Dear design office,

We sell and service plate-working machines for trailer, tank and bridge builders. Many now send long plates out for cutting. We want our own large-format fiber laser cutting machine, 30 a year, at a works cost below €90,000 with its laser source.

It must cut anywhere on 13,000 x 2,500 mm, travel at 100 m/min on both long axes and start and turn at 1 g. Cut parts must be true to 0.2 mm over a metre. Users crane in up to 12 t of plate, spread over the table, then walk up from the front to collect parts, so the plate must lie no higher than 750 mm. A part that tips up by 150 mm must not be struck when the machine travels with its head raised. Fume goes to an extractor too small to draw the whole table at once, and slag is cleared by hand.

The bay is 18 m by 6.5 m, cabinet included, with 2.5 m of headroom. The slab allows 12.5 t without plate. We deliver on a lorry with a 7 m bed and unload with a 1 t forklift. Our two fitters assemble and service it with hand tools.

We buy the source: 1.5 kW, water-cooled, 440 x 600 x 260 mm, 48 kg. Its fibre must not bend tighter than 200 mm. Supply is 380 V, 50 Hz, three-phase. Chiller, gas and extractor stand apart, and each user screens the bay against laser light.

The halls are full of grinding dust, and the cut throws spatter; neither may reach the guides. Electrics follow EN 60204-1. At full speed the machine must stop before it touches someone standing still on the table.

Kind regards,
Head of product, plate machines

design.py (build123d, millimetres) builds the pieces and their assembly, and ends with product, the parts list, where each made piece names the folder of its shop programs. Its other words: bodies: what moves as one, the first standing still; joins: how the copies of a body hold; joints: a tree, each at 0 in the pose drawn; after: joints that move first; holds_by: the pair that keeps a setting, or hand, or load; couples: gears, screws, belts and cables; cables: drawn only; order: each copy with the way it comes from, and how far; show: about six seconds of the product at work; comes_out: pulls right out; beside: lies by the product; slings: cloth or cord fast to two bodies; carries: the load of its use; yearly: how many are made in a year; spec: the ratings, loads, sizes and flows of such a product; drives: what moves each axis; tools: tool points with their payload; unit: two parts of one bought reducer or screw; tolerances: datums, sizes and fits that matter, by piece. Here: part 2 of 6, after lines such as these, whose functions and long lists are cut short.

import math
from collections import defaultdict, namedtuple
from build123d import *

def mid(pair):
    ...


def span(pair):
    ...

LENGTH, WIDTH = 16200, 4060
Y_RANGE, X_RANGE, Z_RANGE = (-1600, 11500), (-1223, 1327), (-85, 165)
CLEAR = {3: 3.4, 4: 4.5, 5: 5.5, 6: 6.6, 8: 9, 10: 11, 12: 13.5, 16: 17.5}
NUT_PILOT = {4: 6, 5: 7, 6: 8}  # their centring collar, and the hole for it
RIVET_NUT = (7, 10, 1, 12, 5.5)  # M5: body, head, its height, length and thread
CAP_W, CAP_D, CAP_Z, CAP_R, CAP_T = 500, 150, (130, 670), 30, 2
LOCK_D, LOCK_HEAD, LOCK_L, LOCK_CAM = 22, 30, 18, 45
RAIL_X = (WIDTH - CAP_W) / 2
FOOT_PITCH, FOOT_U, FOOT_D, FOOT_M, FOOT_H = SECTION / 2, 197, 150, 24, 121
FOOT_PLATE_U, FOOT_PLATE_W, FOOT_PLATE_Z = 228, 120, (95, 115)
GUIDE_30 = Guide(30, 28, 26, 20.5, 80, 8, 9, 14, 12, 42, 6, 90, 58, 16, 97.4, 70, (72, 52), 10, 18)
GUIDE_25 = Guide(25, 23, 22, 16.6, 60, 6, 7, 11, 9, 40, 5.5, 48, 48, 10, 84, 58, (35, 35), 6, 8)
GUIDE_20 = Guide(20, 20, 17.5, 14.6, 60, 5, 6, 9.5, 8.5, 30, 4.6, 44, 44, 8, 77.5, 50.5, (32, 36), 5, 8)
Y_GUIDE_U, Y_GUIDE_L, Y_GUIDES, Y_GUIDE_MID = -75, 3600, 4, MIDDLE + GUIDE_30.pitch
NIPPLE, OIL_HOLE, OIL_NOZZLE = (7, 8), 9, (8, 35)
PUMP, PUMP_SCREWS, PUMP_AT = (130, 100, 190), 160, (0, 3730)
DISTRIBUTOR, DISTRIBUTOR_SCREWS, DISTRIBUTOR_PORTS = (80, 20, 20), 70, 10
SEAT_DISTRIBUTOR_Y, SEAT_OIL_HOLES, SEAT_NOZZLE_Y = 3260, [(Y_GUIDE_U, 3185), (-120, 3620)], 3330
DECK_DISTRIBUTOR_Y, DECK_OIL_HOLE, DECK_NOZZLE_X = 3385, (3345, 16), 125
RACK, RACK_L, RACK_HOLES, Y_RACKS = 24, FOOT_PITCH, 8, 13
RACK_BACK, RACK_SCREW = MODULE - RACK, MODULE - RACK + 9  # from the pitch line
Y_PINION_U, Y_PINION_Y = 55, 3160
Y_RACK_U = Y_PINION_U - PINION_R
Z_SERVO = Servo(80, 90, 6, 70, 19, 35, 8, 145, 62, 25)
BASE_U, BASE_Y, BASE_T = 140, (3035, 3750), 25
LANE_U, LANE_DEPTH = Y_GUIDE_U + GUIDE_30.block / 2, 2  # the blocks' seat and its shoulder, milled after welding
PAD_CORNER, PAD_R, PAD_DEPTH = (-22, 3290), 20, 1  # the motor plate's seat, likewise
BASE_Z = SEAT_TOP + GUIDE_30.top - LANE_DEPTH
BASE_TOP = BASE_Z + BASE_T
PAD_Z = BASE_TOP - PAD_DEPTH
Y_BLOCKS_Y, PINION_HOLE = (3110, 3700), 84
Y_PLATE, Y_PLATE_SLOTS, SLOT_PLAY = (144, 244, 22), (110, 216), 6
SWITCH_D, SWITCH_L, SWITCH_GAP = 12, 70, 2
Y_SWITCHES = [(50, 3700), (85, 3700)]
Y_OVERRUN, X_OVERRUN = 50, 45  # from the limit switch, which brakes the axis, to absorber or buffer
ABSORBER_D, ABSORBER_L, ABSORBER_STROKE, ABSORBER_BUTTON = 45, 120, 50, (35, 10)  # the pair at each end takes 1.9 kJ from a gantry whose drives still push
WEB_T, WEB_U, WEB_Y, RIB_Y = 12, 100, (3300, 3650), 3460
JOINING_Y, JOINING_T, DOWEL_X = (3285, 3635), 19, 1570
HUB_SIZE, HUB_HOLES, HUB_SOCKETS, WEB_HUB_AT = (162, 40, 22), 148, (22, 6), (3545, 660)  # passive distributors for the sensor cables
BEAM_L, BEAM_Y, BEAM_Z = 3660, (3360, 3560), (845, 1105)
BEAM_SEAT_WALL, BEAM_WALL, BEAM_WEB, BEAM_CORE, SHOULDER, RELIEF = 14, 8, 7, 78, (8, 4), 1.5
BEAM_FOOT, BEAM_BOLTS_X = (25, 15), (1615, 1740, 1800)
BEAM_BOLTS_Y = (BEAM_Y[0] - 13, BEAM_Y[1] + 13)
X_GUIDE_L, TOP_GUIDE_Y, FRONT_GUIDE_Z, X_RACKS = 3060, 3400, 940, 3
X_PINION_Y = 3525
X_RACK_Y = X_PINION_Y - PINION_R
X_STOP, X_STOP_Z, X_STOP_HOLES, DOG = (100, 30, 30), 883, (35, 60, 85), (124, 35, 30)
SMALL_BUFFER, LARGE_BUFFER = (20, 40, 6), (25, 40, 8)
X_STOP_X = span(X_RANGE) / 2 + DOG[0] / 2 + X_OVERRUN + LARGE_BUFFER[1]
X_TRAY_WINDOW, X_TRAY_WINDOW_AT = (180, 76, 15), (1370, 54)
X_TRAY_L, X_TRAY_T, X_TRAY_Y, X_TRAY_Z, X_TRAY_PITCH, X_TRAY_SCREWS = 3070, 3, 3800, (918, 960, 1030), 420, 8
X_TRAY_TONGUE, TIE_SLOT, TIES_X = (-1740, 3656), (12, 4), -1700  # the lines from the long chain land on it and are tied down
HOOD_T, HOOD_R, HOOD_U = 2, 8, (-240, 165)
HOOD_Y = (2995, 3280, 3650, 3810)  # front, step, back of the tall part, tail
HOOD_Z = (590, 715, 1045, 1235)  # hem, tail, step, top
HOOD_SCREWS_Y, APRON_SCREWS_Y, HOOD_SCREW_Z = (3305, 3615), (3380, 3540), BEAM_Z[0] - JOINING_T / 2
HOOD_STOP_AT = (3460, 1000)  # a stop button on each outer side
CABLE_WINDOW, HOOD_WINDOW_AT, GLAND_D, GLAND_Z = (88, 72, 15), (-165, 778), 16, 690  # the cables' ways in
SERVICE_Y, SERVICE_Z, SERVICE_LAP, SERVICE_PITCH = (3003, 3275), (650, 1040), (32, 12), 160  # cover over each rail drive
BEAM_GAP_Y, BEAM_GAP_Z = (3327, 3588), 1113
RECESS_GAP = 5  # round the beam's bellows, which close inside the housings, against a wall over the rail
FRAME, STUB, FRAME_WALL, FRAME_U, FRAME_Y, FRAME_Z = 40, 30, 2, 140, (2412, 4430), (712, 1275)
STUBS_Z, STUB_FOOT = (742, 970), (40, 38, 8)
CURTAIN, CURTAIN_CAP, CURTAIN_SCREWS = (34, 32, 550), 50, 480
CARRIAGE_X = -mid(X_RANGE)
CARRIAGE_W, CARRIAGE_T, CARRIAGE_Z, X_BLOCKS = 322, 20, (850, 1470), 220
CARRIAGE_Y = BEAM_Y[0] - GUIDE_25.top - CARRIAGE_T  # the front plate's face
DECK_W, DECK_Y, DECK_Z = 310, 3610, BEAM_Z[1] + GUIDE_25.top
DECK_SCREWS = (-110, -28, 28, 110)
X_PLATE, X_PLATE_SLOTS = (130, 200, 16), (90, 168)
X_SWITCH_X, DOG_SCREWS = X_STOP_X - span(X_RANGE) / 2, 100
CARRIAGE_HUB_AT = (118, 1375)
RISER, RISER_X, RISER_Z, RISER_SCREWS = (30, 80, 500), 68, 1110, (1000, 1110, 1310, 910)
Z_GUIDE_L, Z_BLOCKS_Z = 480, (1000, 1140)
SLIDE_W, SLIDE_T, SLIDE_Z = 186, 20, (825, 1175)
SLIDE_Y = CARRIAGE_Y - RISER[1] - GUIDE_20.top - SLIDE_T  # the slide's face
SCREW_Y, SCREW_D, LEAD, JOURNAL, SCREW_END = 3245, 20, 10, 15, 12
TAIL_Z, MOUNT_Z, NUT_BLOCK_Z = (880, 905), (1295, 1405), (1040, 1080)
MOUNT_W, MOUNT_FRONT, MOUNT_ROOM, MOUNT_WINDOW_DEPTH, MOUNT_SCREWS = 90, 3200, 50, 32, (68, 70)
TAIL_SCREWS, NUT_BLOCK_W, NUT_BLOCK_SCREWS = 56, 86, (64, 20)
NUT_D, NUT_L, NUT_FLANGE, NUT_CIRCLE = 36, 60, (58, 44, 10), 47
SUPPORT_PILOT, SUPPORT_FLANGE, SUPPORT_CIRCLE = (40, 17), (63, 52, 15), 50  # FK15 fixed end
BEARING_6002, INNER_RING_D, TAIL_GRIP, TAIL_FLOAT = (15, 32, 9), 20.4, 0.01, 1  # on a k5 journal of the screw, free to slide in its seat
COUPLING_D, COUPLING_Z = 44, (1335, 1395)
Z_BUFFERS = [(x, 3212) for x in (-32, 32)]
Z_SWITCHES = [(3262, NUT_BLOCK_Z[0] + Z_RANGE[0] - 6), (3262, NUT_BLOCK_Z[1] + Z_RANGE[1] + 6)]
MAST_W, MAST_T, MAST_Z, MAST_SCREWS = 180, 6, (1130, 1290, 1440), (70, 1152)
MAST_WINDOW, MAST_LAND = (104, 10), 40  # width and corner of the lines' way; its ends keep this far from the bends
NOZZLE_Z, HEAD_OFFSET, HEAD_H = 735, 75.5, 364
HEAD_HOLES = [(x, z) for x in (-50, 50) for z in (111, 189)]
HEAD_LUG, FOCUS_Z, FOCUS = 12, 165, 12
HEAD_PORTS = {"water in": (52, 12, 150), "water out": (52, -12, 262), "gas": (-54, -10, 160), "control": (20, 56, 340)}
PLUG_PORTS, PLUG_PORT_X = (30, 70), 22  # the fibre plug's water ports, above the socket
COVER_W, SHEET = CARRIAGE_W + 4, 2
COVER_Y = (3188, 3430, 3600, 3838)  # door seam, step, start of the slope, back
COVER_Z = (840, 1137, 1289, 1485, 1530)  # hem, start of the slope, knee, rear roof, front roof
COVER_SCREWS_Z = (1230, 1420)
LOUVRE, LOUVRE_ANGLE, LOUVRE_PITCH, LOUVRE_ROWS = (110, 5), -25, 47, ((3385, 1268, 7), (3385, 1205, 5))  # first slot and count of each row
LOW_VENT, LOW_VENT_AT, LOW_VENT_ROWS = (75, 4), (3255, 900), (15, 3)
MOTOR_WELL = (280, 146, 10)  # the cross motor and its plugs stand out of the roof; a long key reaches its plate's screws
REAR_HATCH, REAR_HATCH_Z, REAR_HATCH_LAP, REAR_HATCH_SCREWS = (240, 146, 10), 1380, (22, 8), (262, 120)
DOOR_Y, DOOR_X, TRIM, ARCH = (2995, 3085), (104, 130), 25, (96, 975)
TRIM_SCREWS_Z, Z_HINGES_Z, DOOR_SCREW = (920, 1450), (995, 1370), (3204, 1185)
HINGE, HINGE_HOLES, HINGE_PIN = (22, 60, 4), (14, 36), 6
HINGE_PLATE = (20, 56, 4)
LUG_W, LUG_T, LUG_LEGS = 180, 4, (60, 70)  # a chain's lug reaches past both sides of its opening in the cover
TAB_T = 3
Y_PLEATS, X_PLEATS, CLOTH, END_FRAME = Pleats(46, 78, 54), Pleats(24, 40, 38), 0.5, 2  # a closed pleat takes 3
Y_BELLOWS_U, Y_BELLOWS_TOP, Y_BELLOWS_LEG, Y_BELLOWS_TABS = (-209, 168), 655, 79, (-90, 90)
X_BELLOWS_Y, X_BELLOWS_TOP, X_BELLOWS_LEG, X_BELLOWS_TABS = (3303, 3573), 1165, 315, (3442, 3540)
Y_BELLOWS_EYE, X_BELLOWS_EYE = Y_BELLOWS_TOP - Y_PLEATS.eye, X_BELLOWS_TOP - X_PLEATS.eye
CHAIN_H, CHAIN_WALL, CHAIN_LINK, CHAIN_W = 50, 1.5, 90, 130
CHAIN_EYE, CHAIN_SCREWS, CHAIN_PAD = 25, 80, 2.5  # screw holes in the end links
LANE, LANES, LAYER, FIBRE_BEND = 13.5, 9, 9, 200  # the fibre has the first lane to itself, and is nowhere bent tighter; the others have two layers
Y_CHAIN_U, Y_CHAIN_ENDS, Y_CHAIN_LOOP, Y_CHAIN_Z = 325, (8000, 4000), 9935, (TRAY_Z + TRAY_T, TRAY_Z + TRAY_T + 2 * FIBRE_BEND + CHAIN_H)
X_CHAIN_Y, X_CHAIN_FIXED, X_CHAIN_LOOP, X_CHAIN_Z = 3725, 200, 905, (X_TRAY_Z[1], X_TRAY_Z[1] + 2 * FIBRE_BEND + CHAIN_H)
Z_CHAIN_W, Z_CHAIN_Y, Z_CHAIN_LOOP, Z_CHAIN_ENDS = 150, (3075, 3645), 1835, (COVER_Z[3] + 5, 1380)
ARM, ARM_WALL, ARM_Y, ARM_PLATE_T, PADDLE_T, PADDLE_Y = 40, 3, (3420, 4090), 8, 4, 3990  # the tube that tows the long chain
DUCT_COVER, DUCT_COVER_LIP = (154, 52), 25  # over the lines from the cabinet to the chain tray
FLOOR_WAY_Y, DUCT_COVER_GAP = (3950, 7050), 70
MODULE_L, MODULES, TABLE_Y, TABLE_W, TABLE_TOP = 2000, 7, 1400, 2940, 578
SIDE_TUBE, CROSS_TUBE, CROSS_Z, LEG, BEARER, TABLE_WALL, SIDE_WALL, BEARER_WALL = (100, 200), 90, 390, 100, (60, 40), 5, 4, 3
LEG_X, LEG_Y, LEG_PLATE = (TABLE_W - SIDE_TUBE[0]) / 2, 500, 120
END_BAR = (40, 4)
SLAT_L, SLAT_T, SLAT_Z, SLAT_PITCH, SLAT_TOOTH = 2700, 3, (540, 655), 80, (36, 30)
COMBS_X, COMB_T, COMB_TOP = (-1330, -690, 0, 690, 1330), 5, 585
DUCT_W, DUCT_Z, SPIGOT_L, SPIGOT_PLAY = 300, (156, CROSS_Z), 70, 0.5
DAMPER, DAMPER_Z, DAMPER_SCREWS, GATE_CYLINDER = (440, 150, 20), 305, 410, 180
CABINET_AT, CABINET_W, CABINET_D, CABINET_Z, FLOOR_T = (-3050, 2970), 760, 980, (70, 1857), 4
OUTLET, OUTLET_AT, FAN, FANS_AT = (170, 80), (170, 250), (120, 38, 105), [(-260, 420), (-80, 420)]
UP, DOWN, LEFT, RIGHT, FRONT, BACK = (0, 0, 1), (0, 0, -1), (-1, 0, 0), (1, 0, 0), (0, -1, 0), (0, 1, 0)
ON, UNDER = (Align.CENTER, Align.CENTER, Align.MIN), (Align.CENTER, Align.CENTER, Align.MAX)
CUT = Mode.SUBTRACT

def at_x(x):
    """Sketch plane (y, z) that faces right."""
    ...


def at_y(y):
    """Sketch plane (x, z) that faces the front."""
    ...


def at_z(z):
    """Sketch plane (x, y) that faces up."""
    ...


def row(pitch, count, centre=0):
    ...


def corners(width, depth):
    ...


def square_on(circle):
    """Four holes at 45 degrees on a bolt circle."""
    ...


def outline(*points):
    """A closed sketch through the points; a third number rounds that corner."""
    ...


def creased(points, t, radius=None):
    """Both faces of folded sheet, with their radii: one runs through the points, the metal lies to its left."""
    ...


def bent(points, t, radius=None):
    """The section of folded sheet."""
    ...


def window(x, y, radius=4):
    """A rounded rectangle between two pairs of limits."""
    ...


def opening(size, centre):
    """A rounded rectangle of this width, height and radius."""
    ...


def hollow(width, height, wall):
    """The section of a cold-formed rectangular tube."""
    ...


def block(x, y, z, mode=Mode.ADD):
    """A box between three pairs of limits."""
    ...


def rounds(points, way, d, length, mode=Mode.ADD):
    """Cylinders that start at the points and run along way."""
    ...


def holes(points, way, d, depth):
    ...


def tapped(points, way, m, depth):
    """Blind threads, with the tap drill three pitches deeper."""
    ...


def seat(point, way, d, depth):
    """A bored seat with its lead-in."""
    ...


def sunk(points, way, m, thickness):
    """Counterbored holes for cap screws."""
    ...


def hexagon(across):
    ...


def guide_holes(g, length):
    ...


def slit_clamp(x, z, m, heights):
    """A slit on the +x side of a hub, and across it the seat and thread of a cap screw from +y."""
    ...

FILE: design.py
def make_oil_nozzle():  # drips on the rack's teeth
    m, length = OIL_NOZZLE
    with BuildPart() as nozzle:
        revolve(Plane.XZ * outline((0, -length), (1.5, -length), (m / 2, 8 - length), (m / 2, 0), (0, 0)), Axis.Z)
        extrude(hexagon(12), amount=NIPPLE[1])
        Hole(1)
    return nozzle.part


# ---------------------------------------------------------------- Gantry (on the right end seat and housing x is u)


def make_proximity_switch():  # M12 x 1 barrel; z = 0 is the sensing face
    with BuildPart() as switch:
        Cylinder(SWITCH_D / 2, SWITCH_L, align=ON)
        rounds([(0, 0, SWITCH_L)], UP, 10, 12)
    return switch.part


def seat_blank(s):
    with BuildPart() as blank:
        extrude(at_z(BASE_Z) * window(row(2 * BASE_U, 2), BASE_Y, 5), amount=BASE_T)
        holes([(s * Y_PINION_U, Y_PINION_Y, BASE_Z)], UP, PINION_HOLE, BASE_T)
    return blank.part


def make_right_seat_base():
    (pad_u, pad_y), beyond, front = PAD_CORNER, BASE_U + 1, BASE_Y[0] - 1
    through = lambda places, d: holes([(u, y, BASE_Z) for u, y in places], UP, d, BASE_T)
    with BuildPart() as base:
        add(seat_blank(1))
        block((-BASE_U, LANE_U), BASE_Y, (BASE_Z, BASE_Z + LANE_DEPTH), CUT)
        extrude(at_z(PAD_Z) * outline((pad_u, front), (beyond, front), (beyond, pad_y), (pad_u, pad_y, PAD_R)), amount=PAD_DEPTH, mode=CUT)
        through([(Y_GUIDE_U + u, y + dy) for y in Y_BLOCKS_Y for u, dy in corners(*GUIDE_30.holes)], CLEAR[10])
        through([(Y_PINION_U + u, Y_PINION_Y + y) for u, y in corners(*Y_PLATE_SLOTS)], 10)
        through(Y_SWITCHES, SWITCH_D)
        through(SEAT_OIL_HOLES, OIL_HOLE)
        through([(Y_RACK_U, SEAT_NOZZLE_Y)], OIL_NOZZLE[0])
        tapped([(Y_GUIDE_U, y, BASE_TOP) for y in row(DISTRIBUTOR_SCREWS, 2, SEAT_DISTRIBUTOR_Y)], DOWN, 4, 12)
    return base.part


def make_left_seat_base():
    with BuildPart() as base:
        add(make_right_seat_base().mirror(Plane.YZ))
    return base.part


def make_seat_web():
    with BuildPart() as web:
        extrude(at_x(0) * outline((WEB_Y[0], BASE_TOP), (WEB_Y[1], BASE_TOP), (JOINING_Y[1] - 15, BEAM_Z[0] - JOINING_T), (WEB_Y[0], BEAM_Z[0] - JOINING_T)), amount=WEB_T / 2, both=True)
        holes([(-WEB_T / 2, y, WEB_HUB_AT[1]) for y in row(HUB_HOLES, 2, WEB_HUB_AT[0])], RIGHT, 4, WEB_T)
    return web.part


def make_seat_rib():
    with BuildPart() as rib:
        with BuildSketch(at_y(0)):
            Rectangle(2 * WEB_U - WEB_T, BEAM_Z[0] - JOINING_T - BASE_TOP)
            Circle(50, mode=CUT)
        extrude(amount=WEB_T / 2, both=True)
    return rib.part


def make_joining_plate():  # the same plate serves both sides, turned round; its top is faced after welding
    inner, outer, z = HOOD_U[0] + HOOD_T, HOOD_U[1] - HOOD_T, JOINING_T / 2
    along = lambda ys: [y - mid(BEAM_Y) for y in ys]
    with BuildPart() as plate:
        block((inner, outer), along(JOINING_Y), (-z, z))
        holes([(x - RAIL_X, y, z) for x in BEAM_BOLTS_X for y in along(BEAM_BOLTS_Y)], DOWN, 10, JOINING_T)
        holes([(DOWEL_X - RAIL_X, y, z) for y in along(BEAM_BOLTS_Y)], DOWN, 8, JOINING_T)
        tapped([(inner, y, 0) for y in along(HOOD_SCREWS_Y + APRON_SCREWS_Y)], RIGHT, 6, 14)
        tapped([(outer, y, 0) for y in along(HOOD_SCREWS_Y + APRON_SCREWS_Y)], LEFT, 6, 16)
    return plate.part


def make_sensor_hub():
    w, h, d = HUB_SIZE
    with BuildPart() as hub:
        extrude(window(row(w, 2), row(h, 2)), amount=6)
        block(row(w - 30, 2), row(h, 2), (0, d))
        rounds([(x, 0, d) for x in row(*HUB_SOCKETS)], UP, 14, 8)  # M12 sockets
        holes([(x, 0, 0) for x in row(HUB_HOLES, 2)], UP, CLEAR[4], 6)
    return hub.part


def beam_section():
    (front, back), (bottom, top), (foot, sole), (ridge, rise) = BEAM_Y, BEAM_Z, BEAM_FOOT, SHOULDER
    room_y, room_z = (front + BEAM_SEAT_WALL, back - BEAM_WALL), (bottom + BEAM_WALL, top - BEAM_SEAT_WALL)
    slant = math.degrees(math.atan2(span(room_z), span(room_y)))
    with BuildSketch() as section:
        add(window(BEAM_Y, BEAM_Z, 2))
        add(window((front - foot, back + foot), (bottom, bottom + sole), 2))
        with Locations((TOP_GUIDE_Y + (GUIDE_25.width + ridge) / 2, top), (X_RACK_Y + RACK_BACK - ridge / 2, top)):
            Rectangle(ridge, 2 * rise)  # shoulders of the top guide and the rack
        with Locations((front, FRONT_GUIDE_Z - (GUIDE_25.width + ridge) / 2)):
            Rectangle(2 * rise, ridge)
        with Locations((TOP_GUIDE_Y + GUIDE_25.width / 2, top), (X_RACK_Y + RACK_BACK, top), (front, FRONT_GUIDE_Z - GUIDE_25.width / 2)):
            Circle(RELIEF, mode=CUT)  # the wheel's run-out
        with Locations((mid(room_y), mid(room_z))):
            Rectangle(span(room_y), span(room_z), mode=CUT)
            Circle(BEAM_CORE / 2)
            for length, angle in ((span(room_y), 0), (span(room_z), 90), *((math.hypot(span(room_y), span(room_z)), a) for a in (slant, -slant))):
                Rectangle(length + 2, BEAM_WEB, rotation=angle)
            Circle(BEAM_CORE / 2 - BEAM_WEB, mode=CUT)
    return section.sketch


def make_gantry_beam():  # too long for the mill: its seats and shoulders are ground and its holes drilled in a jig
    (front, back), (bottom, top), along = BEAM_Y, BEAM_Z, guide_holes(GUIDE_25, X_GUIDE_L)
    with BuildPart() as beam:
        extrude(at_x(0) * beam_section(), amount=BEAM_L / 2, both=True)
        holes([(x, TOP_GUIDE_Y, top) for x in along], DOWN, 6, BEAM_SEAT_WALL)
        holes([(x, X_RACK_Y + RACK_SCREW, top) for x in row(RACK_L / RACK_HOLES, X_RACKS * RACK_HOLES)], DOWN, 6, BEAM_SEAT_WALL)
        holes([(x, front, FRONT_GUIDE_Z) for x in along], BACK, 6, BEAM_SEAT_WALL)
        holes([(s * (X_STOP_X + x), front, X_STOP_Z) for s in (-1, 1) for x in X_STOP_HOLES], BACK, 6, BEAM_SEAT_WALL)
        holes([(x, back, X_TRAY_Z[0] + 15) for x in row(X_TRAY_PITCH, X_TRAY_SCREWS)], FRONT, 5, BEAM_WALL)
        holes([(s * x, y, bottom + BEAM_FOOT[1]) for s in (-1, 1) for x in BEAM_BOLTS_X for y in BEAM_BOLTS_Y], DOWN, CLEAR[10], BEAM_FOOT[1])
        holes([(s * DOWEL_X, y, bottom + BEAM_FOOT[1]) for s in (-1, 1) for y in BEAM_BOLTS_Y], DOWN, 8, BEAM_FOOT[1])
    return beam.part


def make_x_stop():  # x runs outward from the face that carries the buffer, y from the beam's face
    length, depth, height = X_STOP
    with BuildPart() as stop:
        block((0, length), (-depth, 0), row(height, 2))
        sunk([(x, -depth, 0) for x in X_STOP_HOLES], BACK, 6, depth)
        tapped([(0, -depth / 2, 0)], RIGHT, LARGE_BUFFER[2], 18)
    return stop.part


def make_x_chain_tray():
    t, width, (hem, _, lip) = X_TRAY_T, X_TRAY_Y - BEAM_Y[1], [z - X_TRAY_Z[1] for z in X_TRAY_Z]
    (tip, edge), middle = X_TRAY_TONGUE, X_CHAIN_Y - BEAM_Y[1]
    with BuildPart() as tray:
        extrude(at_x(0) * bent([(t, hem), (t, -t), (width, -t), (width, lip)], t), amount=X_TRAY_L / 2, both=True)
        extrude(at_x(0) * bent([(edge - BEAM_Y[1], -t), (width, -t), (width, lip)], t), amount=tip)
        holes([(x, t, hem + 15) for x in row(X_TRAY_PITCH, X_TRAY_SCREWS)], FRONT, CLEAR[6], t)  # oversize, for the long row
        holes([(X_CHAIN_FIXED + CHAIN_EYE, y, 0) for y in row(CHAIN_SCREWS, 2, middle)], DOWN, CLEAR[5], t)
        with BuildSketch():
            add(opening(X_TRAY_WINDOW, X_TRAY_WINDOW_AT))  # cables of the right drive
            with Locations((TIES_X, middle)), GridLocations(1, LANE, 1, LANES + 1):
                SlotOverall(*TIE_SLOT)
        extrude(amount=-t, mode=CUT)
    return tray.part


HOOD = [(HOOD_Y[3], HOOD_Z[0]), (HOOD_Y[3], HOOD_Z[1]), (HOOD_Y[2], HOOD_Z[1]), (HOOD_Y[2], HOOD_Z[3]), (HOOD_Y[1], HOOD_Z[3]), (HOOD_Y[1], HOOD_Z[2]), (HOOD_Y[0], HOOD_Z[2]), (HOOD_Y[0], HOOD_Z[0])]


def hood():
    with BuildPart() as wrap:
        extrude(at_x(HOOD_U[0] + HOOD_T) * bent(HOOD, HOOD_T, HOOD_R), amount=span(HOOD_U) - 2 * HOOD_T)
        extrude(at_y(HOOD_Y[2]) * opening(CABLE_WINDOW, HOOD_WINDOW_AT), amount=HOOD_T, mode=CUT)
        for y, way in ((HOOD_Y[0], BACK), (HOOD_Y[3], FRONT)):
            holes([(u, y, Y_BELLOWS_EYE) for u in Y_BELLOWS_TABS], way, NUT_PILOT[5], HOOD_T)
            holes([(FRAME_U, y, GLAND_Z)], way, GLAND_D + 0.5, HOOD_T)  # a light curtain's cable
        for y, way in ((HOOD_Y[0], BACK), (HOOD_Y[2], FRONT)):
            holes([(FRAME_U, y, z) for z in STUBS_Z], way, CLEAR[8], HOOD_T)
    return wrap.part


PUMP_HOLES = [(u, PUMP_AT[1], HOOD_Z[1] - HOOD_T) for u in row(PUMP_SCREWS, 2, PUMP_AT[0])]


def make_right_hood():  # the oil pump stands on its tail
    with BuildPart() as wrap:
        add(hood())
        holes(PUMP_HOLES, UP, NUT_PILOT[6], HOOD_T)
    return wrap.part


def make_left_hood():
    with BuildPart() as wrap:
        add(hood().mirror(Plane.YZ))
    return wrap.part


def hood_side(screws):
    with BuildPart() as side:
        extrude(at_x(0) * outline(*creased(HOOD, HOOD_T, HOOD_R)[0]), amount=HOOD_T / 2, both=True)
        holes([(-HOOD_T / 2, y, HOOD_SCREW_Z) for y in screws], RIGHT, CLEAR[6], HOOD_T)
    return side.part


SERVICE_SCREWS = [(y, z) for y in row(span(SERVICE_Y) - SERVICE_LAP[0], 2, mid(SERVICE_Y)) for z in row(SERVICE_PITCH, 3, mid(SERVICE_Z))]


def make_hood_outer_side():  # motor, plugs and backlash setting are reached through its opening
    with BuildPart() as side:
        add(hood_side(HOOD_SCREWS_Y + APRON_SCREWS_Y))
        holes([(-HOOD_T / 2, *HOOD_STOP_AT)], RIGHT, LOCK_D + 0.5, HOOD_T)
        extrude(at_x(0) * window(*[(a + lap, b - lap) for (a, b), lap in zip((SERVICE_Y, SERVICE_Z), SERVICE_LAP)], 10), amount=HOOD_T, both=True, mode=CUT)
        holes([(-HOOD_T / 2, y, z) for y, z in SERVICE_SCREWS], RIGHT, NUT_PILOT[5], HOOD_T)
    return side.part


def make_service_cover():
    with BuildPart() as cover:
        extrude(at_x(0) * window(SERVICE_Y, SERVICE_Z, 8), amount=HOOD_T / 2, both=True)
        holes([(-HOOD_T / 2, y, z) for y, z in SERVICE_SCREWS], RIGHT, CLEAR[5] + 1, HOOD_T)
    return cover.part


def rack_gap():
    return window((X_RACK_Y + RACK_BACK - 4, X_RACK_Y + 6), (BEAM_Z[0], BEAM_Z[1] + RACK + 5), 3)


def make_hood_inner_side():  # the beam's bellows pass through it
    with BuildPart() as side:
        add(hood_side(HOOD_SCREWS_Y))
        extrude(at_x(0) * window(BEAM_GAP_Y, (0, BEAM_GAP_Z)), amount=HOOD_T, both=True, mode=CUT)
        extrude(at_x(0) * window((X_BELLOWS_Y[0] - RECESS_GAP, BEAM_GAP_Y[1]), (X_BELLOWS_TOP - X_BELLOWS_LEG - RECESS_GAP, X_BELLOWS_TOP + RECESS_GAP)), amount=HOOD_T, both=True, mode=CUT)
    return side.part


def make_bellows_wall():
    front, back, top, hem = HOOD_Y[1] + HOOD_T, HOOD_Y[2] - HOOD_T, HOOD_Z[3] - HOOD_T, X_BELLOWS_TOP - X_BELLOWS_LEG
    with BuildPart() as wall:
        extrude(at_x(0) * outline((front, hem), (back, hem), (back, top, HOOD_R), (front, top, HOOD_R)), amount=HOOD_T / 2, both=True)
        extrude(at_x(0) * window(BEAM_GAP_Y, (0, BEAM_GAP_Z)), amount=HOOD_T, both=True, mode=CUT)
        holes([(-HOOD_T / 2, y, X_BELLOWS_EYE) for y in X_BELLOWS_TABS], RIGHT, NUT_PILOT[5], HOOD_T)
    return wall.part


def make_hood_apron():  # closes the inner side under the beam
    with BuildPart() as apron:
        block(row(HOOD_T, 2), (BEAM_GAP_Y[0] + 0.5, BEAM_GAP_Y[1] - 0.5), (HOOD_Z[0], BEAM_Z[0] - 0.5))
        holes([(-HOOD_T / 2, y, HOOD_SCREW_Z) for y in APRON_SCREWS_Y], RIGHT, CLEAR[6], HOOD_T)
    return apron.part


def make_frame_bar():  # mitred at both ends
    half, a = span(FRAME_Y) / 2, FRAME / 2
    with BuildPart() as bar:
        extrude(at_y(0) * hollow(FRAME, FRAME, FRAME_WALL), amount=half, both=True)
        extrude(at_x(0) * outline((-half, a), (half, a), (half - FRAME, -a), (FRAME - half, -a)), amount=FRAME, both=True, mode=Mode.INTERSECT)
    return bar.part


def make_frame_post():  # mitred at the top; the light curtain goes on its -y face
    length, a = span(FRAME_Z), FRAME / 2
    with BuildPart() as post:
        extrude(hollow(FRAME, FRAME, FRAME_WALL), amount=length)
        extrude(at_x(0) * outline((-a, 0), (a, 0), (a, length - FRAME), (-a, length)), amount=FRAME, both=True, mode=Mode.INTERSECT)
        holes([(0, -a, z) for z in row(CURTAIN_SCREWS, 2, length / 2)], BACK, RIVET_NUT[0], FRAME_WALL)
    return post.part


def frame_stub(gap):
    with BuildPart() as stub:
        extrude(hollow(STUB, STUB, FRAME_WALL), amount=gap - FRAME - STUB_FOOT[2])
        holes([(STUB / 2, 0, 30)], LEFT, 3.5, FRAME_WALL)  # vent
    return stub.part


def make_front_stub():
    return frame_stub(HOOD_Y[0] - FRAME_Y[0])


def make_rear_stub():
    return frame_stub(FRAME_Y[1] - HOOD_Y[2])


def make_stub_foot():
    with BuildPart() as foot:
        extrude(window(row(STUB_FOOT[0], 2), row(STUB_FOOT[1], 2), 3), amount=STUB_FOOT[2])
        Hole(4)
    return foot.part


def make_light_curtain():
    w, d, length = CURTAIN
    with BuildPart() as curtain:
        extrude(window(row(w - 2, 2), row(d - 2, 2), 3), amount=length / 2 - CURTAIN_CAP, both=True)
        add(make_curtain_window(), mode=CUT)
    return curtain.part


def make_curtain_window():
    w, d, length = CURTAIN
    with BuildPart() as pane:
        block((1 - w / 2, 2 - w / 2), row(d - 10, 2), row(length - 2 * CURTAIN_CAP, 2))
    return pane.part


def make_curtain_cap():  # z = 0 is the middle of the curtain
    w, d, length = CURTAIN
    with BuildPart() as cap:
        extrude(at_z(length / 2) * window(row(w, 2), row(d, 2), 4), amount=-CURTAIN_CAP)
        chamfer(cap.edges().group_by(Axis.Z)[-1], 2)
        sunk([(0, -d / 2, CURTAIN_SCREWS / 2)], BACK, 5, d)
    return cap.part


ARM_X = -HOOD_U[1] - ARM_PLATE_T  # the arm lies against its plate's outer face


def make_chain_arm():  # takes the long chain along with the left end housing
    return sawn_tube(ARM, ARM, span(ARM_Y), ARM_WALL)


def make_arm_plate():
    (front, back), top, bottom = JOINING_Y, HOOD_SCREW_Z + 20, Y_CHAIN_Z[1] - ARM - 5
    with BuildPart() as plate:
        extrude(at_x(ARM_X) * outline((front, top - 50, 8), (ARM_Y[0] - 10, bottom, 8), (back, bottom, 8), (back, top, 8), (front, top, 8)), amount=ARM_PLATE_T)
        holes([(ARM_X, y, HOOD_SCREW_Z) for y in HOOD_SCREWS_Y + APRON_SCREWS_Y], RIGHT, CLEAR[6], ARM_PLATE_T)
    return plate.part


def make_arm_paddle():
    with BuildPart() as paddle:
        extrude(at_z(Y_CHAIN_Z[1]) * window((-Y_CHAIN_U - CHAIN_W / 2, ARM_X - 10), (PADDLE_Y, ARM_Y[1] - 5), 6), amount=PADDLE_T)
        holes([(-u, Y_CHAIN_ENDS[1] + CHAIN_EYE, Y_CHAIN_Z[1]) for u in row(CHAIN_SCREWS, 2, Y_CHAIN_U)], UP, CLEAR[5], PADDLE_T)
    return paddle.part


# ---------------------------------------------------------------- Cross carriage and head lift


def make_carriage_plate():
    front, back = CARRIAGE_Y, CARRIAGE_Y + CARRIAGE_T
    with BuildPart() as plate:
        block(row(CARRIAGE_W, 2), (front, back), CARRIAGE_Z)
        sunk([(x + dx, front, FRONT_GUIDE_Z + dz) for x in row(X_BLOCKS, 2) for dx, dz in corners(*GUIDE_25.holes)], BACK, 6, CARRIAGE_T)
        sunk([(x, front, DECK_Z + CARRIAGE_T / 2) for x in DECK_SCREWS], BACK, 8, CARRIAGE_T)
        sunk([(x, back, z) for x in (-RISER_X, RISER_X) for z in RISER_SCREWS], FRONT, 8, CARRIAGE_T)
        sunk([(x, back, mid(MOUNT_Z) + z) for x, z in corners(*MOUNT_SCREWS)], FRONT, 8, CARRIAGE_T)
        sunk([(x, back, mid(TAIL_Z)) for x in row(TAIL_SCREWS, 2)], FRONT, 8, CARRIAGE_T)
        holes([(x, front, X_STOP_Z) for x in row(DOG_SCREWS, 2)], BACK, 8, CARRIAGE_T)
        holes([(x, front, X_STOP_Z) for x in (-X_SWITCH_X, X_SWITCH_X)], BACK, SWITCH_D, CARRIAGE_T)
        tapped([(CARRIAGE_HUB_AT[0], front, z) for z in row(HUB_HOLES, 2, CARRIAGE_HUB_AT[1])], BACK, 4, 11)
        for s in (-1, 1):
            tapped([(s * CARRIAGE_W / 2, mid((front, back)), z) for z in COVER_SCREWS_Z], (-s, 0, 0), 6, 14)
    return plate.part


def make_carriage_deck():
    front, top = CARRIAGE_Y + CARRIAGE_T, DECK_Z + CARRIAGE_T
    with BuildPart() as deck:
        extrude(at_z(DECK_Z) * outline((-DECK_W / 2, front), (DECK_W / 2, front), (DECK_W / 2, DECK_Y, 15), (-DECK_W / 2, DECK_Y, 15)), amount=CARRIAGE_T)
        holes([(0, X_PINION_Y, top)], DOWN, PINION_HOLE, CARRIAGE_T)
        sunk([(x + dx, TOP_GUIDE_Y + dy, top) for x in row(X_BLOCKS, 2) for dx, dy in corners(*GUIDE_25.holes)], DOWN, 6, CARRIAGE_T)
        holes([(x, X_PINION_Y + y, top) for y, x in corners(*X_PLATE_SLOTS)], DOWN, 8, CARRIAGE_T)
        tapped([(x, front, mid((DECK_Z, top))) for x in DECK_SCREWS], BACK, 8, 21)
        holes([(0, DECK_OIL_HOLE[0], top)], DOWN, DECK_OIL_HOLE[1], CARRIAGE_T)
        holes([(DECK_NOZZLE_X, X_RACK_Y, top)], DOWN, OIL_NOZZLE[0], CARRIAGE_T)
        tapped([(x, DECK_DISTRIBUTOR_Y, top) for x in row(DISTRIBUTOR_SCREWS, 2)], DOWN, 4, 12)
    return deck.part


def make_x_dog():  # meets the buffers at both ends of the beam
    with BuildPart() as dog:
        block(row(DOG[0], 2), (0, DOG[1]), row(DOG[2], 2))
        sunk([(x, DOG[1], 0) for x in row(DOG_SCREWS, 2)], FRONT, 8, DOG[1])
    return dog.part


def make_z_riser():  # y runs from the carriage plate; a switch goes through each cross hole of the right one
    width, depth, length = RISER
    with BuildPart() as riser:
        block(row(width, 2), (-depth, 0), row(length, 2, RISER_Z))
        tapped([(0, -depth, RISER_Z + z) for z in guide_holes(GUIDE_20, Z_GUIDE_L)], BACK, 5, 13)
        tapped([(0, 0, z) for z in RISER_SCREWS], FRONT, 8, 21)
        holes([(width / 2, y - CARRIAGE_Y, z) for y, z in Z_SWITCHES], LEFT, SWITCH_D, width)
    return riser.part


def make_z_motor_mount():  # one block holds the screw's fixed bearing and the motor in line
    (bottom, top), w = MOUNT_Z, MOUNT_W / 2
    with BuildPart() as mount:
        block((-w, w), (MOUNT_FRONT, CARRIAGE_Y), MOUNT_Z)
        seat((0, SCREW_Y, top), DOWN, Z_SERVO.pilot, 4)
        holes([(0, SCREW_Y, top)], DOWN, MOUNT_ROOM, span(MOUNT_Z) - SUPPORT_PILOT[1])
        seat((0, SCREW_Y, bottom), UP, *SUPPORT_PILOT)
        extrude(at_y(MOUNT_FRONT) * window((-24, 24), (COUPLING_Z[0] - 4, COUPLING_Z[1] - 1), 9), amount=-MOUNT_WINDOW_DEPTH, mode=CUT)  # way to the coupling's screws
        tapped([(x, SCREW_Y + y, top) for x, y in square_on(Z_SERVO.circle)], DOWN, 6, 14)
        tapped([(x, SCREW_Y + y, bottom) for x, y in square_on(SUPPORT_CIRCLE)], UP, 5, 12.5)
        tapped([(x, y, bottom) for x, y in Z_BUFFERS], UP, 6, 13)
        tapped([(x, CARRIAGE_Y, mid(MOUNT_Z) + z) for x, z in corners(*MOUNT_SCREWS)], FRONT, 8, 16)
    return mount.part


def make_z_tail_block():
    w, top = MOUNT_W / 2, TAIL_Z[1]
    with BuildPart() as tail:
        block((-w, w), (MOUNT_FRONT, CARRIAGE_Y), TAIL_Z)
        seat((0, SCREW_Y, top), DOWN, BEARING_6002[1], BEARING_6002[2] + 2 * TAIL_FLOAT)
        holes([(0, SCREW_Y, top)], DOWN, BEARING_6002[1] - 5, span(TAIL_Z))
        tapped([(x, y, top) for x, y in Z_BUFFERS], DOWN, 6, 13)
        tapped([(x, CARRIAGE_Y, mid(TAIL_Z)) for x in row(TAIL_SCREWS, 2)], FRONT, 8, 21)
    return tail.part


def make_z_nut_block():
    front, top = SLIDE_Y + SLIDE_T, NUT_BLOCK_Z[1]
    with BuildPart() as holder:
        block(row(NUT_BLOCK_W, 2), (front, SCREW_Y + 32), NUT_BLOCK_Z)
        seat((0, SCREW_Y, top), DOWN, NUT_D, span(NUT_BLOCK_Z))
        tapped([(x, SCREW_Y + y, top) for x, y in square_on(NUT_CIRCLE)], DOWN, 6, 12)
        tapped([(x, front, mid(NUT_BLOCK_Z) + z) for x, z in corners(*NUT_BLOCK_SCREWS)], BACK, 6, 14)
    return holder.part


def make_z_slide():
    with BuildPart() as slide:
        extrude(at_y(SLIDE_Y) * window(row(SLIDE_W, 2), SLIDE_Z, 6), amount=-SLIDE_T)
        sunk([(x + dx, SLIDE_Y, z + dz) for x in (-RISER_X, RISER_X) for z in Z_BLOCKS_Z for dx, dz in corners(*GUIDE_20.holes)], BACK, 5, SLIDE_T)
        sunk([(x, SLIDE_Y, mid(NUT_BLOCK_Z) + z) for x, z in corners(*NUT_BLOCK_SCREWS)], BACK, 6, SLIDE_T)
        holes([(x, SLIDE_Y, NOZZLE_Z + z) for x, z in HEAD_HOLES] + [(x, SLIDE_Y, MAST_SCREWS[1]) for x in row(MAST_SCREWS[0], 2)], BACK, 6, SLIDE_T)
    return slide.part


def make_z_mast():  # leads the chain down over the fibre socket; the lines' way runs right through the front bend
    (foot, knee, top), front, (width, corner) = MAST_Z, Z_CHAIN_Y[0], MAST_WINDOW
    with BuildPart() as mast:
        extrude(at_x(0) * bent([(SLIDE_Y, foot), (SLIDE_Y, knee + MAST_T), (front, knee + MAST_T), (front, top)], MAST_T), amount=MAST_W / 2, both=True)
        extrude(at_z(knee) * window(row(width, 2), (front - MAST_LAND, SLIDE_Y - MAST_LAND), corner), amount=MAST_LAND - corner, mode=CUT)
        extrude(at_y(front) * window(row(width, 2), (knee, knee + MAST_LAND), corner), amount=MAST_T, mode=CUT)
        holes([(x, SLIDE_Y, MAST_SCREWS[1]) for x in row(MAST_SCREWS[0], 2)], FRONT, CLEAR[6], MAST_T)
        holes([(x, front, Z_CHAIN_ENDS[1] + CHAIN_EYE) for x in row(CHAIN_SCREWS, 2)], FRONT, CLEAR[5], MAST_T)
    return mast.part


def make_ball_screw():  # z = 0 is the shoulder on the fixed bearing
    shoulder, j, tail = MOUNT_Z[0] - SUPPORT_FLANGE[2], JOURNAL / 2, (JOURNAL + TAIL_GRIP) / 2
    low, high = TAIL_Z[1] - TAIL_FLOAT - shoulder, COUPLING_Z[0] - 3 - shoulder
    with BuildPart() as screw:
        revolve(Plane.XZ * outline((0, low - 12), (j - 0.5, low - 12), (tail, low - 11.5), (tail, low), (SCREW_D / 2, low), (SCREW_D / 2, 0), (j, 0), (j, high), (SCREW_END / 2, high), (SCREW_END / 2, high + 28), (0, high + 28)), Axis.Z)
    return screw.part


def flatted(d, across):
    with BuildSketch() as flange:
        Circle(d / 2)
        Rectangle(d, across, mode=Mode.INTERSECT)
    return flange.sketch


def make_ball_nut():  # z = 0 is the flange's seat
    with BuildPart() as nut:
        extrude(flatted(*NUT_FLANGE[:2]), amount=NUT_FLANGE[2])
        Cylinder(NUT_D / 2 - 0.02, NUT_L - NUT_FLANGE[2], align=UNDER)
        rounds([(NUT_FLANGE[0] / 2 + NIPPLE[1], 0, NUT_FLANGE[2] / 2)], LEFT, NIPPLE[0], 2 * NIPPLE[1])
        Hole(SCREW_D / 2)
        holes([(x, y, 0) for x, y in square_on(NUT_CIRCLE)], UP, CLEAR[6], NUT_FLANGE[2])
    return nut.part


def make_support_housing():  # z = 0 is the flange's seat
    d, across, t = SUPPORT_FLANGE
    with BuildPart() as housing:
        extrude(flatted(d, across), amount=-t)
        Cylinder(SUPPORT_PILOT[0] / 2 - 0.02, SUPPORT_PILOT[1], align=ON)
        Hole(11.05)
        holes([(0, 0, 4 - t)], UP, 28.1, t + SUPPORT_PILOT[1] - 8)
        sunk([(x, y, -t) for x, y in square_on(SUPPORT_CIRCLE)], UP, 5, t)
    return housing.part


def make_support_rings():  # inner rings of the angular-contact pair, with their spacers
    t = SUPPORT_FLANGE[2]
    with BuildPart() as rings:
        rounds([(0, 0, -t)], UP, 22, t + SUPPORT_PILOT[1] + 1)
        rounds([(0, 0, 4.02 - t)], UP, 28, t + SUPPORT_PILOT[1] - 8.04)
        Hole(JOURNAL / 2)
    return rings.part


def make_lock_nut():
    with BuildPart() as nut:
        extrude(hexagon(22), amount=10)
        Hole(JOURNAL / 2)
    return nut.part


def make_bearing_ring(inside, outside):
    with BuildPart() as ring:
        Cylinder(outside / 2, BEARING_6002[2], align=ON)
        Hole(inside / 2)
    return ring.part


COUPLING_CLAMPS = [(SCREW_END / 2 + 6, 10), (Z_SERVO.shaft / 2 + 5, span(COUPLING_Z) - 10)]


def make_coupling():  # two slit clamping hubs and the disc pack between them
    length = span(COUPLING_Z)
    with BuildPart() as coupling:
        Cylinder(COUPLING_D / 2 - 4, length, align=ON)
        rounds([(0, 0, 0), (0, 0, length - 24)], UP, COUPLING_D, 24)
        Hole(SCREW_END / 2)
        holes([(0, 0, length)], DOWN, Z_SERVO.shaft, 28)
        for x, z in COUPLING_CLAMPS:
            slit_clamp(x, z, 5, row(22, 2, z))
    return coupling.part

def make_cutting_head():
    with BuildPart() as head:
        revolve(Plane.XZ * outline((0, 27), (26, 27), (28, 30), (28, 43), (31, 43), (58, 66), (60, 66), (60, 74), (42, 74), (42, 150), (0, 150)), Axis.Z)  # lock ring, sensor cone, window section
        extrude(at_z(150) * outline((-34, 36), (-34, -24), (-20, -35), (20, -35), (34, -24), (34, 36)), amount=125)
        block((-38, 38), (35, HEAD_OFFSET), (103, 322))  # focus motor and its driver
        for z in {z for _, z in HEAD_HOLES}:
            extrude(at_y(HEAD_OFFSET) * window((-60, 60), row(18, 2, z), 6), amount=HEAD_LUG)
        revolve(Plane.XZ * outline((0, 275), (22.5, 275), (22.5, 336), (17.5, 336), (17.5, 352), (15, HEAD_H), (0, HEAD_H)), Axis.Z)  # QBH socket
        for z in (215, 248):  # drawers of collimator and upper window
            block((-19, 19), (-37, -30), row(20, 2, z))
        for x, y, z in HEAD_PORTS.values():
            rounds([(x, y, z)], DOWN, 15, 28)
            rounds([(0, y, z - 22)], (x, 0, 0), 11, abs(x))
        holes([(0, 0, 0)], UP, 10, HEAD_H)
        holes([(0, 0, 60)], UP, 24, HEAD_H)
        holes([(0, 0, FOCUS_Z - FOCUS - 12)], UP, 38.1, 2 * FOCUS + 24)
        holes([(x, HEAD_OFFSET, z) for x, z in HEAD_HOLES], FRONT, 6.5, HEAD_LUG)
    return head.part


def make_focus_lens():  # the lens in its cell
    with BuildPart() as cell:
        Cylinder(19, 20)
        holes([(0, 0, 3), (0, 0, -10)], UP, 30, 7)
    return cell.part


def make_ceramic_ring():
    with BuildPart() as ring:
        rounds([(0, 0, 16)], UP, 28, 11)
        Hole(5)
    return ring.part


def make_nozzle():
    with BuildPart() as nozzle:
        revolve(Plane.XZ * outline((1, 0), (2.5, 0), (14, 12), (14, 16), (5, 16), (1, 3)), Axis.Z)
    return nozzle.part


def make_fibre_plug():  # QBH output head of the delivery fibre
    with BuildPart() as plug:
        revolve(Plane.XZ * outline((0, -25), (12, -25), (12, 0), (16, 0), (16, 90), (9, 130), (0, 130)), Axis.Z)
        rounds([(0, 0, z) for z in PLUG_PORTS], RIGHT, 14, PLUG_PORT_X)
    return plug.part


SLOPE = (COVER_Z[2] - COVER_Z[1]) / (COVER_Y[3] - COVER_Y[2])
REAR_SCREWS = [(x, REAR_HATCH_Z + z) for x, z in corners(*REAR_HATCH_SCREWS)]
COVER_BACK = [(COVER_Y[2] + 30, COVER_Z[1] + 30 * SLOPE), (COVER_Y[3], COVER_Z[2]), (COVER_Y[3], COVER_Z[3]), (COVER_Y[1], COVER_Z[3]), (COVER_Y[1], COVER_Z[4]), (COVER_Y[0], COVER_Z[4])]


def make_cover_back():
    with BuildPart() as back:
        extrude(at_x(0) * bent(COVER_BACK, SHEET), amount=CARRIAGE_W / 2, both=True)
        extrude(at_z(COVER_Z[4]) * window((-55, 55), (COVER_Y[0] - 20, CARRIAGE_Y + 70), 10), amount=-SHEET, mode=CUT)  # the lift motor stands out here
        extrude(at_z(COVER_Z[3]) * window(row(Z_CHAIN_W - 10, 2), (X_PINION_Y, Z_CHAIN_Y[1]), 6), amount=-SHEET, mode=CUT)
        extrude(at_z(COVER_Z[3]) * opening(MOTOR_WELL, (0, X_PINION_Y)), amount=-SHEET, mode=CUT)
        extrude(at_y(COVER_Y[3]) * opening(REAR_HATCH, (0, REAR_HATCH_Z)), amount=SHEET, mode=CUT)
        holes([(x, COVER_Y[3], z) for x, z in REAR_SCREWS], FRONT, NUT_PILOT[5], SHEET)
    return back.part


def make_rear_hatch():  # way to the cross drive's hub clamp and to the lines
    with BuildPart() as hatch:
        extrude(at_y(COVER_Y[3]) * opening([*[size + 2 * lap for size, lap in zip(REAR_HATCH, REAR_HATCH_LAP)], 8], (0, REAR_HATCH_Z)), amount=-SHEET)
        holes([(x, COVER_Y[3], z) for x, z in REAR_SCREWS], BACK, CLEAR[5] + 1, SHEET)
    return hatch.part


def hinge_screws(x, seam, side, heights):
    return [(x, seam + side * HINGE_HOLES[0], z + dz) for z in heights for dz in row(HINGE_HOLES[1], 2)]


def cover_side():
    with BuildPart() as side:
        with BuildSketch(at_x(0)):
            add(outline((COVER_Y[0], COVER_Z[0]), (BEAM_GAP_Y[0], COVER_Z[0], 4), (BEAM_GAP_Y[0], BEAM_GAP_Z, 4), (BEAM_Y[1] + 5, BEAM_GAP_Z), (COVER_Y[2], COVER_Z[1]), *creased(COVER_BACK, SHEET)[0][1:]))
            add(rack_gap(), mode=CUT)
            add(window(row(GUIDE_25.width + 8, 2, TOP_GUIDE_Y), (BEAM_Z[0], BEAM_Z[1] + GUIDE_25.height + 5), 3), mode=CUT)
            with Locations(*[(y + k * LOUVRE_PITCH, z) for y, z, count in LOUVRE_ROWS for k in range(count)]):
                SlotOverall(*LOUVRE, rotation=LOUVRE_ANGLE, mode=CUT)  # vents of the cross drive
            with Locations(*[(LOW_VENT_AT[0], z) for z in row(*LOW_VENT_ROWS, LOW_VENT_AT[1])]):
                SlotOverall(*LOW_VENT, mode=CUT)
        extrude(amount=SHEET / 2, both=True)
        holes([(-SHEET / 2, CARRIAGE_Y + CARRIAGE_T / 2, z) for z in COVER_SCREWS_Z], RIGHT, CLEAR[6], SHEET)
        holes([(-SHEET / 2, y, X_BELLOWS_EYE) for y in X_BELLOWS_TABS], RIGHT, NUT_PILOT[5], SHEET)
    return side.part


def make_cover_left_side():
    with BuildPart() as side:
        add(cover_side())
        holes(hinge_screws(-SHEET / 2, COVER_Y[0], 1, Z_HINGES_Z), RIGHT, CLEAR[4], SHEET)
    return side.part


def make_cover_right_side():
    with BuildPart() as side:
        add(cover_side())
        extrude(at_x(0) * window(row(CHAIN_W, 2, X_CHAIN_Y), (X_CHAIN_Z[1] - CHAIN_H, X_CHAIN_Z[1] - 3), 6), amount=SHEET, both=True, mode=CUT)
        holes([(-SHEET / 2, *DOOR_SCREW)], RIGHT, NUT_PILOT[5], SHEET)
    return side.part


def make_chain_lug():  # its foot is welded on at z = 0; the chain lies against y = 0
    with BuildPart() as lug:
        extrude(at_x(0) * bent([(-LUG_LEGS[0], 0), (0, 0), (0, LUG_LEGS[1])], LUG_T), amount=LUG_W / 2, both=True)
        holes([(x, 0, 5 + CHAIN_EYE) for x in row(CHAIN_SCREWS, 2)], FRONT, CLEAR[5], LUG_T)
    return lug.part


def make_door_tab():  # laps the cover's side, where one screw locks the door
    with BuildPart() as tab:
        extrude(at_x(0) * window((-50, 12), (-20, 20)), amount=TAB_T)
        holes([(0, 0, 0)], RIGHT, CLEAR[5] + 1, TAB_T)
    return tab.part


def make_cover_door():
    half = [(DOOR_X[0], DOOR_Y[0]), (DOOR_X[1], DOOR_Y[1]), (COVER_W / 2, DOOR_Y[1]), (COVER_W / 2, COVER_Y[0] - 1.5)]
    with BuildPart() as door:
        extrude(at_z(COVER_Z[0]) * bent([(-x, y) for x, y in half[::-1]] + half, SHEET), amount=COVER_Z[4] - COVER_Z[0])
        with BuildSketch(at_y(DOOR_Y[0] + SHEET)):
            with Locations((0, COVER_Z[0])):
                SlotOverall(2 * (ARCH[1] - COVER_Z[0]), ARCH[0], rotation=90)
        extrude(amount=SHEET, mode=CUT)
        holes([(x, DOOR_Y[1], z) for x in row(COVER_W - TRIM - 4, 2) for z in TRIM_SCREWS_Z], BACK, CLEAR[4], SHEET)
        holes(hinge_screws(-COVER_W / 2, COVER_Y[0], -1, Z_HINGES_Z), RIGHT, CLEAR[4], SHEET)
    return door.part


def make_door_trim():
    with BuildPart() as trim:
        block(row(TRIM, 2), (-TRIM, 0), (COVER_Z[0], COVER_Z[4]))
        tapped([(0, 0, z) for z in TRIM_SCREWS_Z], FRONT, 4, 11)
    return trim.part


def make_hinge_plate():  # welded behind the sheet, it takes a leaf's screws
    with BuildPart() as plate:
        extrude(at_x(0) * window(row(HINGE_PLATE[0], 2), row(HINGE_PLATE[1], 2), 3), amount=HINGE_PLATE[2])
        holes([(0, 0, z) for z in row(HINGE_HOLES[1], 2)], RIGHT, 4, HINGE_PLATE[2])
    return plate.part


def make_hinge_leaf(with_pin):  # lies on y = 0, on the +x side of the seam if it carries the pin
    (width, height, t), side = HINGE, 1 if with_pin else -1
    with BuildPart() as leaf:
        block((side * 6, side * width), (-t, 0), row(height, 2))
        for z in ((-height / 2, -height / 6 - 0.2), (height / 6 + 0.2, height / 2)) if with_pin else (row(height / 3, 2),):
            rounds([(0, -HINGE_PIN, z[0])], UP, 11, span(z))
            block((0, side * 7), (-t, -0.5), z)
        rounds([(0, -HINGE_PIN, -height / 2)], UP, 4 if with_pin else 4.1, height, Mode.ADD if with_pin else CUT)
        holes([(side * HINGE_HOLES[0], 0, z) for z in row(HINGE_HOLES[1], 2)], FRONT, CLEAR[4], t)
    return leaf.part


# ---------------------------------------------------------------- Bellows and cable chains


def make_bellows(width, leg, legs, length, longest, p, tabs):
    """Pleated cloth: its roof runs to +x, its one or two legs hang to -y, its length runs along z."""
    folds = 2 * math.ceil(longest / p.open)
    step = (length - 2 * END_FRAME) / folds
    depth, wall = math.sqrt(p.flank ** 2 - step ** 2), CLOTH * p.flank / step
    edge = lambda k: [(k, -leg), (k, -k), *([(width - k, -k), (width - k, -leg)] if legs > 1 else [(width, -k)])]
    section = lambda k, t: Face(Wire.make_polygon(edge(k) + edge(k + t)[::-1]))
    with BuildPart() as bellows:
        loft([at_z(END_FRAME + step * k) * section(depth * (k % 2), wall) for k in range(folds + 1)], ruled=True)
        for z in (0, length - END_FRAME):
            extrude(at_z(z) * section(0, p.flank), amount=END_FRAME, dir=UP)
            for x in tabs:
                block(row(32, 2, x), (-p.eye - 9, -1), (z, z + END_FRAME))
        holes([(x, -p.eye, 0) for x in tabs], UP, CLEAR[5], length)
    return bellows.part


Y_BELLOWS_Y = ((CAP_D, HOOD_Y[0]), (HOOD_Y[3], LENGTH - CAP_D))
X_BELLOWS_X = ((-RAIL_X, CARRIAGE_X - COVER_W / 2), (CARRIAGE_X + COVER_W / 2, RAIL_X))


def make_rail_bellows(end):  # 186 and 179 pleats close to 562 and 541; the shorter room is 640 at the absorbers' end
    length, stretch = span(Y_BELLOWS_Y[end]), abs(Y_RANGE[1 - end]) + Y_OVERRUN + ABSORBER_STROKE
    return make_bellows(span(Y_BELLOWS_U), Y_BELLOWS_LEG, 2, length, length + stretch, Y_PLEATS, [u - Y_BELLOWS_U[0] for u in Y_BELLOWS_TABS])


def make_beam_bellows(end):  # 74 pleats close to 226; the room is 277 at the squeezed buffer
    length, stretch = span(X_BELLOWS_X[end]), abs(X_RANGE[1 - end]) + X_OVERRUN + LARGE_BUFFER[1] / 2
    return make_bellows(span(X_BELLOWS_Y), X_BELLOWS_LEG, 1, length, length + stretch, X_PLEATS, [y - X_BELLOWS_Y[0] for y in X_BELLOWS_TABS])


SEPARATOR = (LANES / 2 - 1) * LANE  # the wall beside the fibre's lane
Chain = namedtuple("Chain", "width radius fixed moving walls")  # centre-line radius, the lengths of both runs, and its separators
Y_CHAIN = Chain(CHAIN_W, (span(Y_CHAIN_Z) - CHAIN_H) / 2, Y_CHAIN_LOOP - Y_CHAIN_ENDS[0], Y_CHAIN_LOOP - Y_CHAIN_ENDS[1], [-SEPARATOR])
X_CHAIN = Chain(CHAIN_W, (span(X_CHAIN_Z) - CHAIN_H) / 2, X_CHAIN_LOOP - X_CHAIN_FIXED, X_CHAIN_LOOP - CARRIAGE_X - COVER_W / 2 - 5, [SEPARATOR])
Z_CHAIN = Chain(Z_CHAIN_W, (span(Z_CHAIN_Y) - CHAIN_H) / 2, Z_CHAIN_LOOP - Z_CHAIN_ENDS[0], Z_CHAIN_LOOP - Z_CHAIN_ENDS[1], [])


def chain_eyes(c, side, out=0):
    """The screw holes of the fixed (-1) or the moving (1) end link, this far from its outer face."""
    return [(x, CHAIN_EYE - (c.moving if side > 0 else c.fixed), side * (c.radius + CHAIN_H / 2 + out)) for x in row(CHAIN_SCREWS, 2)]


def chain_band(c, half):
    with BuildSketch() as band:
        with BuildLine():
            Polyline((0, half - c.radius), (-c.fixed, half - c.radius), (-c.fixed, -c.radius - half), (0, -c.radius - half))
            ThreePointArc((0, -c.radius - half), (c.radius + half, 0), (0, c.radius + half))
            Polyline((0, c.radius + half), (-c.moving, c.radius + half), (-c.moving, c.radius - half), (0, c.radius - half))
            ThreePointArc((0, c.radius - half), (c.radius - half, 0), (0, half - c.radius))
        make_face()
    return band.sketch


def make_chain(c):
    """The loop is centred on the origin and bulges to +y; the fixed run lies at -z."""
    h, outside, links = CHAIN_H / 2, c.radius + CHAIN_H / 2, round(math.pi * c.radius / CHAIN_LINK)
    seams = [Pos(0, -k * CHAIN_LINK, z) for run, z in ((c.fixed, -outside), (c.moving, outside)) for k in range(1, int(run / CHAIN_LINK))]
    seams += [Rot(a, 0, 0) * Pos(0, 0, -outside) for a in row(180 / links, links, 90)]
    with BuildPart() as chain:
        extrude(at_x(0) * chain_band(c, h), amount=c.width / 2, both=True)
        extrude(at_x(0) * chain_band(c, h - CHAIN_WALL), amount=c.width / 2 - CHAIN_WALL, both=True, mode=CUT)
        for x in c.walls:
            extrude(at_x(x) * chain_band(c, h), amount=CHAIN_WALL / 2, both=True)
        with Locations(*seams):
            Box(c.width, 1.5, CHAIN_H + 16, mode=CUT)  # joints between the links
        for side in (-1, 1):
            rounds(chain_eyes(c, side), (0, 0, -side), 16, CHAIN_PAD)
            holes(chain_eyes(c, side), (0, 0, -side), CLEAR[5], CHAIN_PAD)
    return chain.part


def hat(width, height, lip, radius=None):
    """The section of a cover that stands on two feet."""
    w = width / 2
    return bent([(w + lip, SHEET), (w, SHEET), (w, height), (-w, height), (-w, SHEET), (-w - lip, SHEET)], SHEET, radius)


FLOOR_WAY = [Vector(CABINET_AT[0] + OUTLET_AT[0], FLOOR_WAY_Y[0]), Vector(-RAIL_X - Y_CHAIN_U, FLOOR_WAY_Y[1])]


def make_duct_cover():
    with BuildPart() as cover:
        extrude(at_y(0) * hat(*DUCT_COVER, DUCT_COVER_LIP, 3 * SHEET), amount=round(span(FLOOR_WAY).length / 2 - DUCT_COVER_GAP, -1), both=True)
    return cover.part


# ---------------------------------------------------------------- Table (y from the middle of a module)

INSIDE_W = TABLE_W - 2 * SIDE_TUBE[0]
SLATS_Y = row(SLAT_PITCH, MODULE_L // SLAT_PITCH)


def sawn_tube(width, height, length, wall=TABLE_WALL):
    with BuildPart() as tube:
        extrude(hollow(width, height, wall), amount=length / 2, both=True)
    return tube.part


def vented_tube(width, height, length, wall=TABLE_WALL):
    with BuildPart() as tube:
        add(sawn_tube(width, height, length, wall))
        holes([(0, -height / 2, length / 2 - 50)], BACK, 5.5, wall)
    return tube.part


def make_table_side():
    return sawn_tube(*SIDE_TUBE, MODULE_L, SIDE_WALL)


def make_table_cross_tube():
    return vented_tube(CROSS_TUBE, CROSS_TUBE, INSIDE_W)


def make_table_leg():
    return vented_tube(LEG, LEG, TABLE_TOP - SIDE_TUBE[1] - FOOT_PLATE_Z[1])


def make_tray_bearer():
    return vented_tube(*BEARER, INSIDE_W, BEARER_WALL)


def make_leg_plate():
    with BuildPart() as plate:
        extrude(window(row(LEG_PLATE, 2), row(LEG_PLATE, 2), 10), amount=span(FOOT_PLATE_Z))
        Hole(FOOT_M / 2)
    return plate.part


def make_table_end_bar():
    (depth, t), bottom = END_BAR, CROSS_Z + 10
    with BuildPart() as bar:
        extrude(at_x(0) * bent([(0, TABLE_TOP), (-depth, TABLE_TOP), (-depth, bottom), (0, bottom)], t), amount=TABLE_W / 2, both=True)
    return bar.part


def make_comb():
    with BuildPart() as comb:
        with BuildSketch(at_x(0)):
            with Locations((0, COMB_TOP)):
                Rectangle(MODULE_L - 4, COMB_TOP - CROSS_Z - CROSS_TUBE, align=(Align.CENTER, Align.MAX))
            with Locations(*[(y, COMB_TOP) for y in SLATS_Y]):
                Rectangle(SLAT_T + 0.6, COMB_TOP - SLAT_Z[0], align=(Align.CENTER, Align.MAX), mode=CUT)
        extrude(amount=COMB_T / 2, both=True)
    return comb.part


def make_slat():
    (pitch, depth), height, end = SLAT_TOOTH, span(SLAT_Z), SLAT_L / 2
    teeth = [p for x in row(pitch, SLAT_L // pitch) for p in ((x - pitch / 2, height - depth), (x - 1.5, height), (x + 1.5, height))]
    with BuildPart() as slat:
        extrude(at_y(0) * outline((end, height - depth), (end, 0), (-end, 0), *teeth), amount=SLAT_T / 2, both=True)
    return slat.part


def make_duct_half():
    w, z = DUCT_W / 2, DAMPER_Z
    with BuildPart() as duct:
        extrude(at_y(0) * bent([(0, DUCT_Z[0]), (w, DUCT_Z[0]), (w, DUCT_Z[1]), (0, DUCT_Z[1])], SHEET), amount=MODULE_L / 2, both=True)
        extrude(at_x(w) * window(row(DAMPER[0] - 60, 2), row(DAMPER[1] - 40, 2, z), 10), amount=-SHEET, mode=CUT)
        holes([(w, y, z) for y in row(DAMPER_SCREWS, 2)], LEFT, NUT_PILOT[5], SHEET)
    return duct.part


def make_duct_spigot():  # a pair lies on the duct's floor and leads into the next module's; the last pair takes the extractor's pipe
    gap = SHEET + SPIGOT_PLAY
    w, bottom, top = DUCT_W / 2 - gap, DUCT_Z[0] + SHEET, DUCT_Z[1] - gap - SPIGOT_PLAY
    with BuildPart() as spigot:
        extrude(at_y(0) * bent([(0, bottom), (w, bottom), (w, top), (0, top)], SHEET, 3 * SHEET), amount=SPIGOT_L / 2, both=True)
    return spigot.part
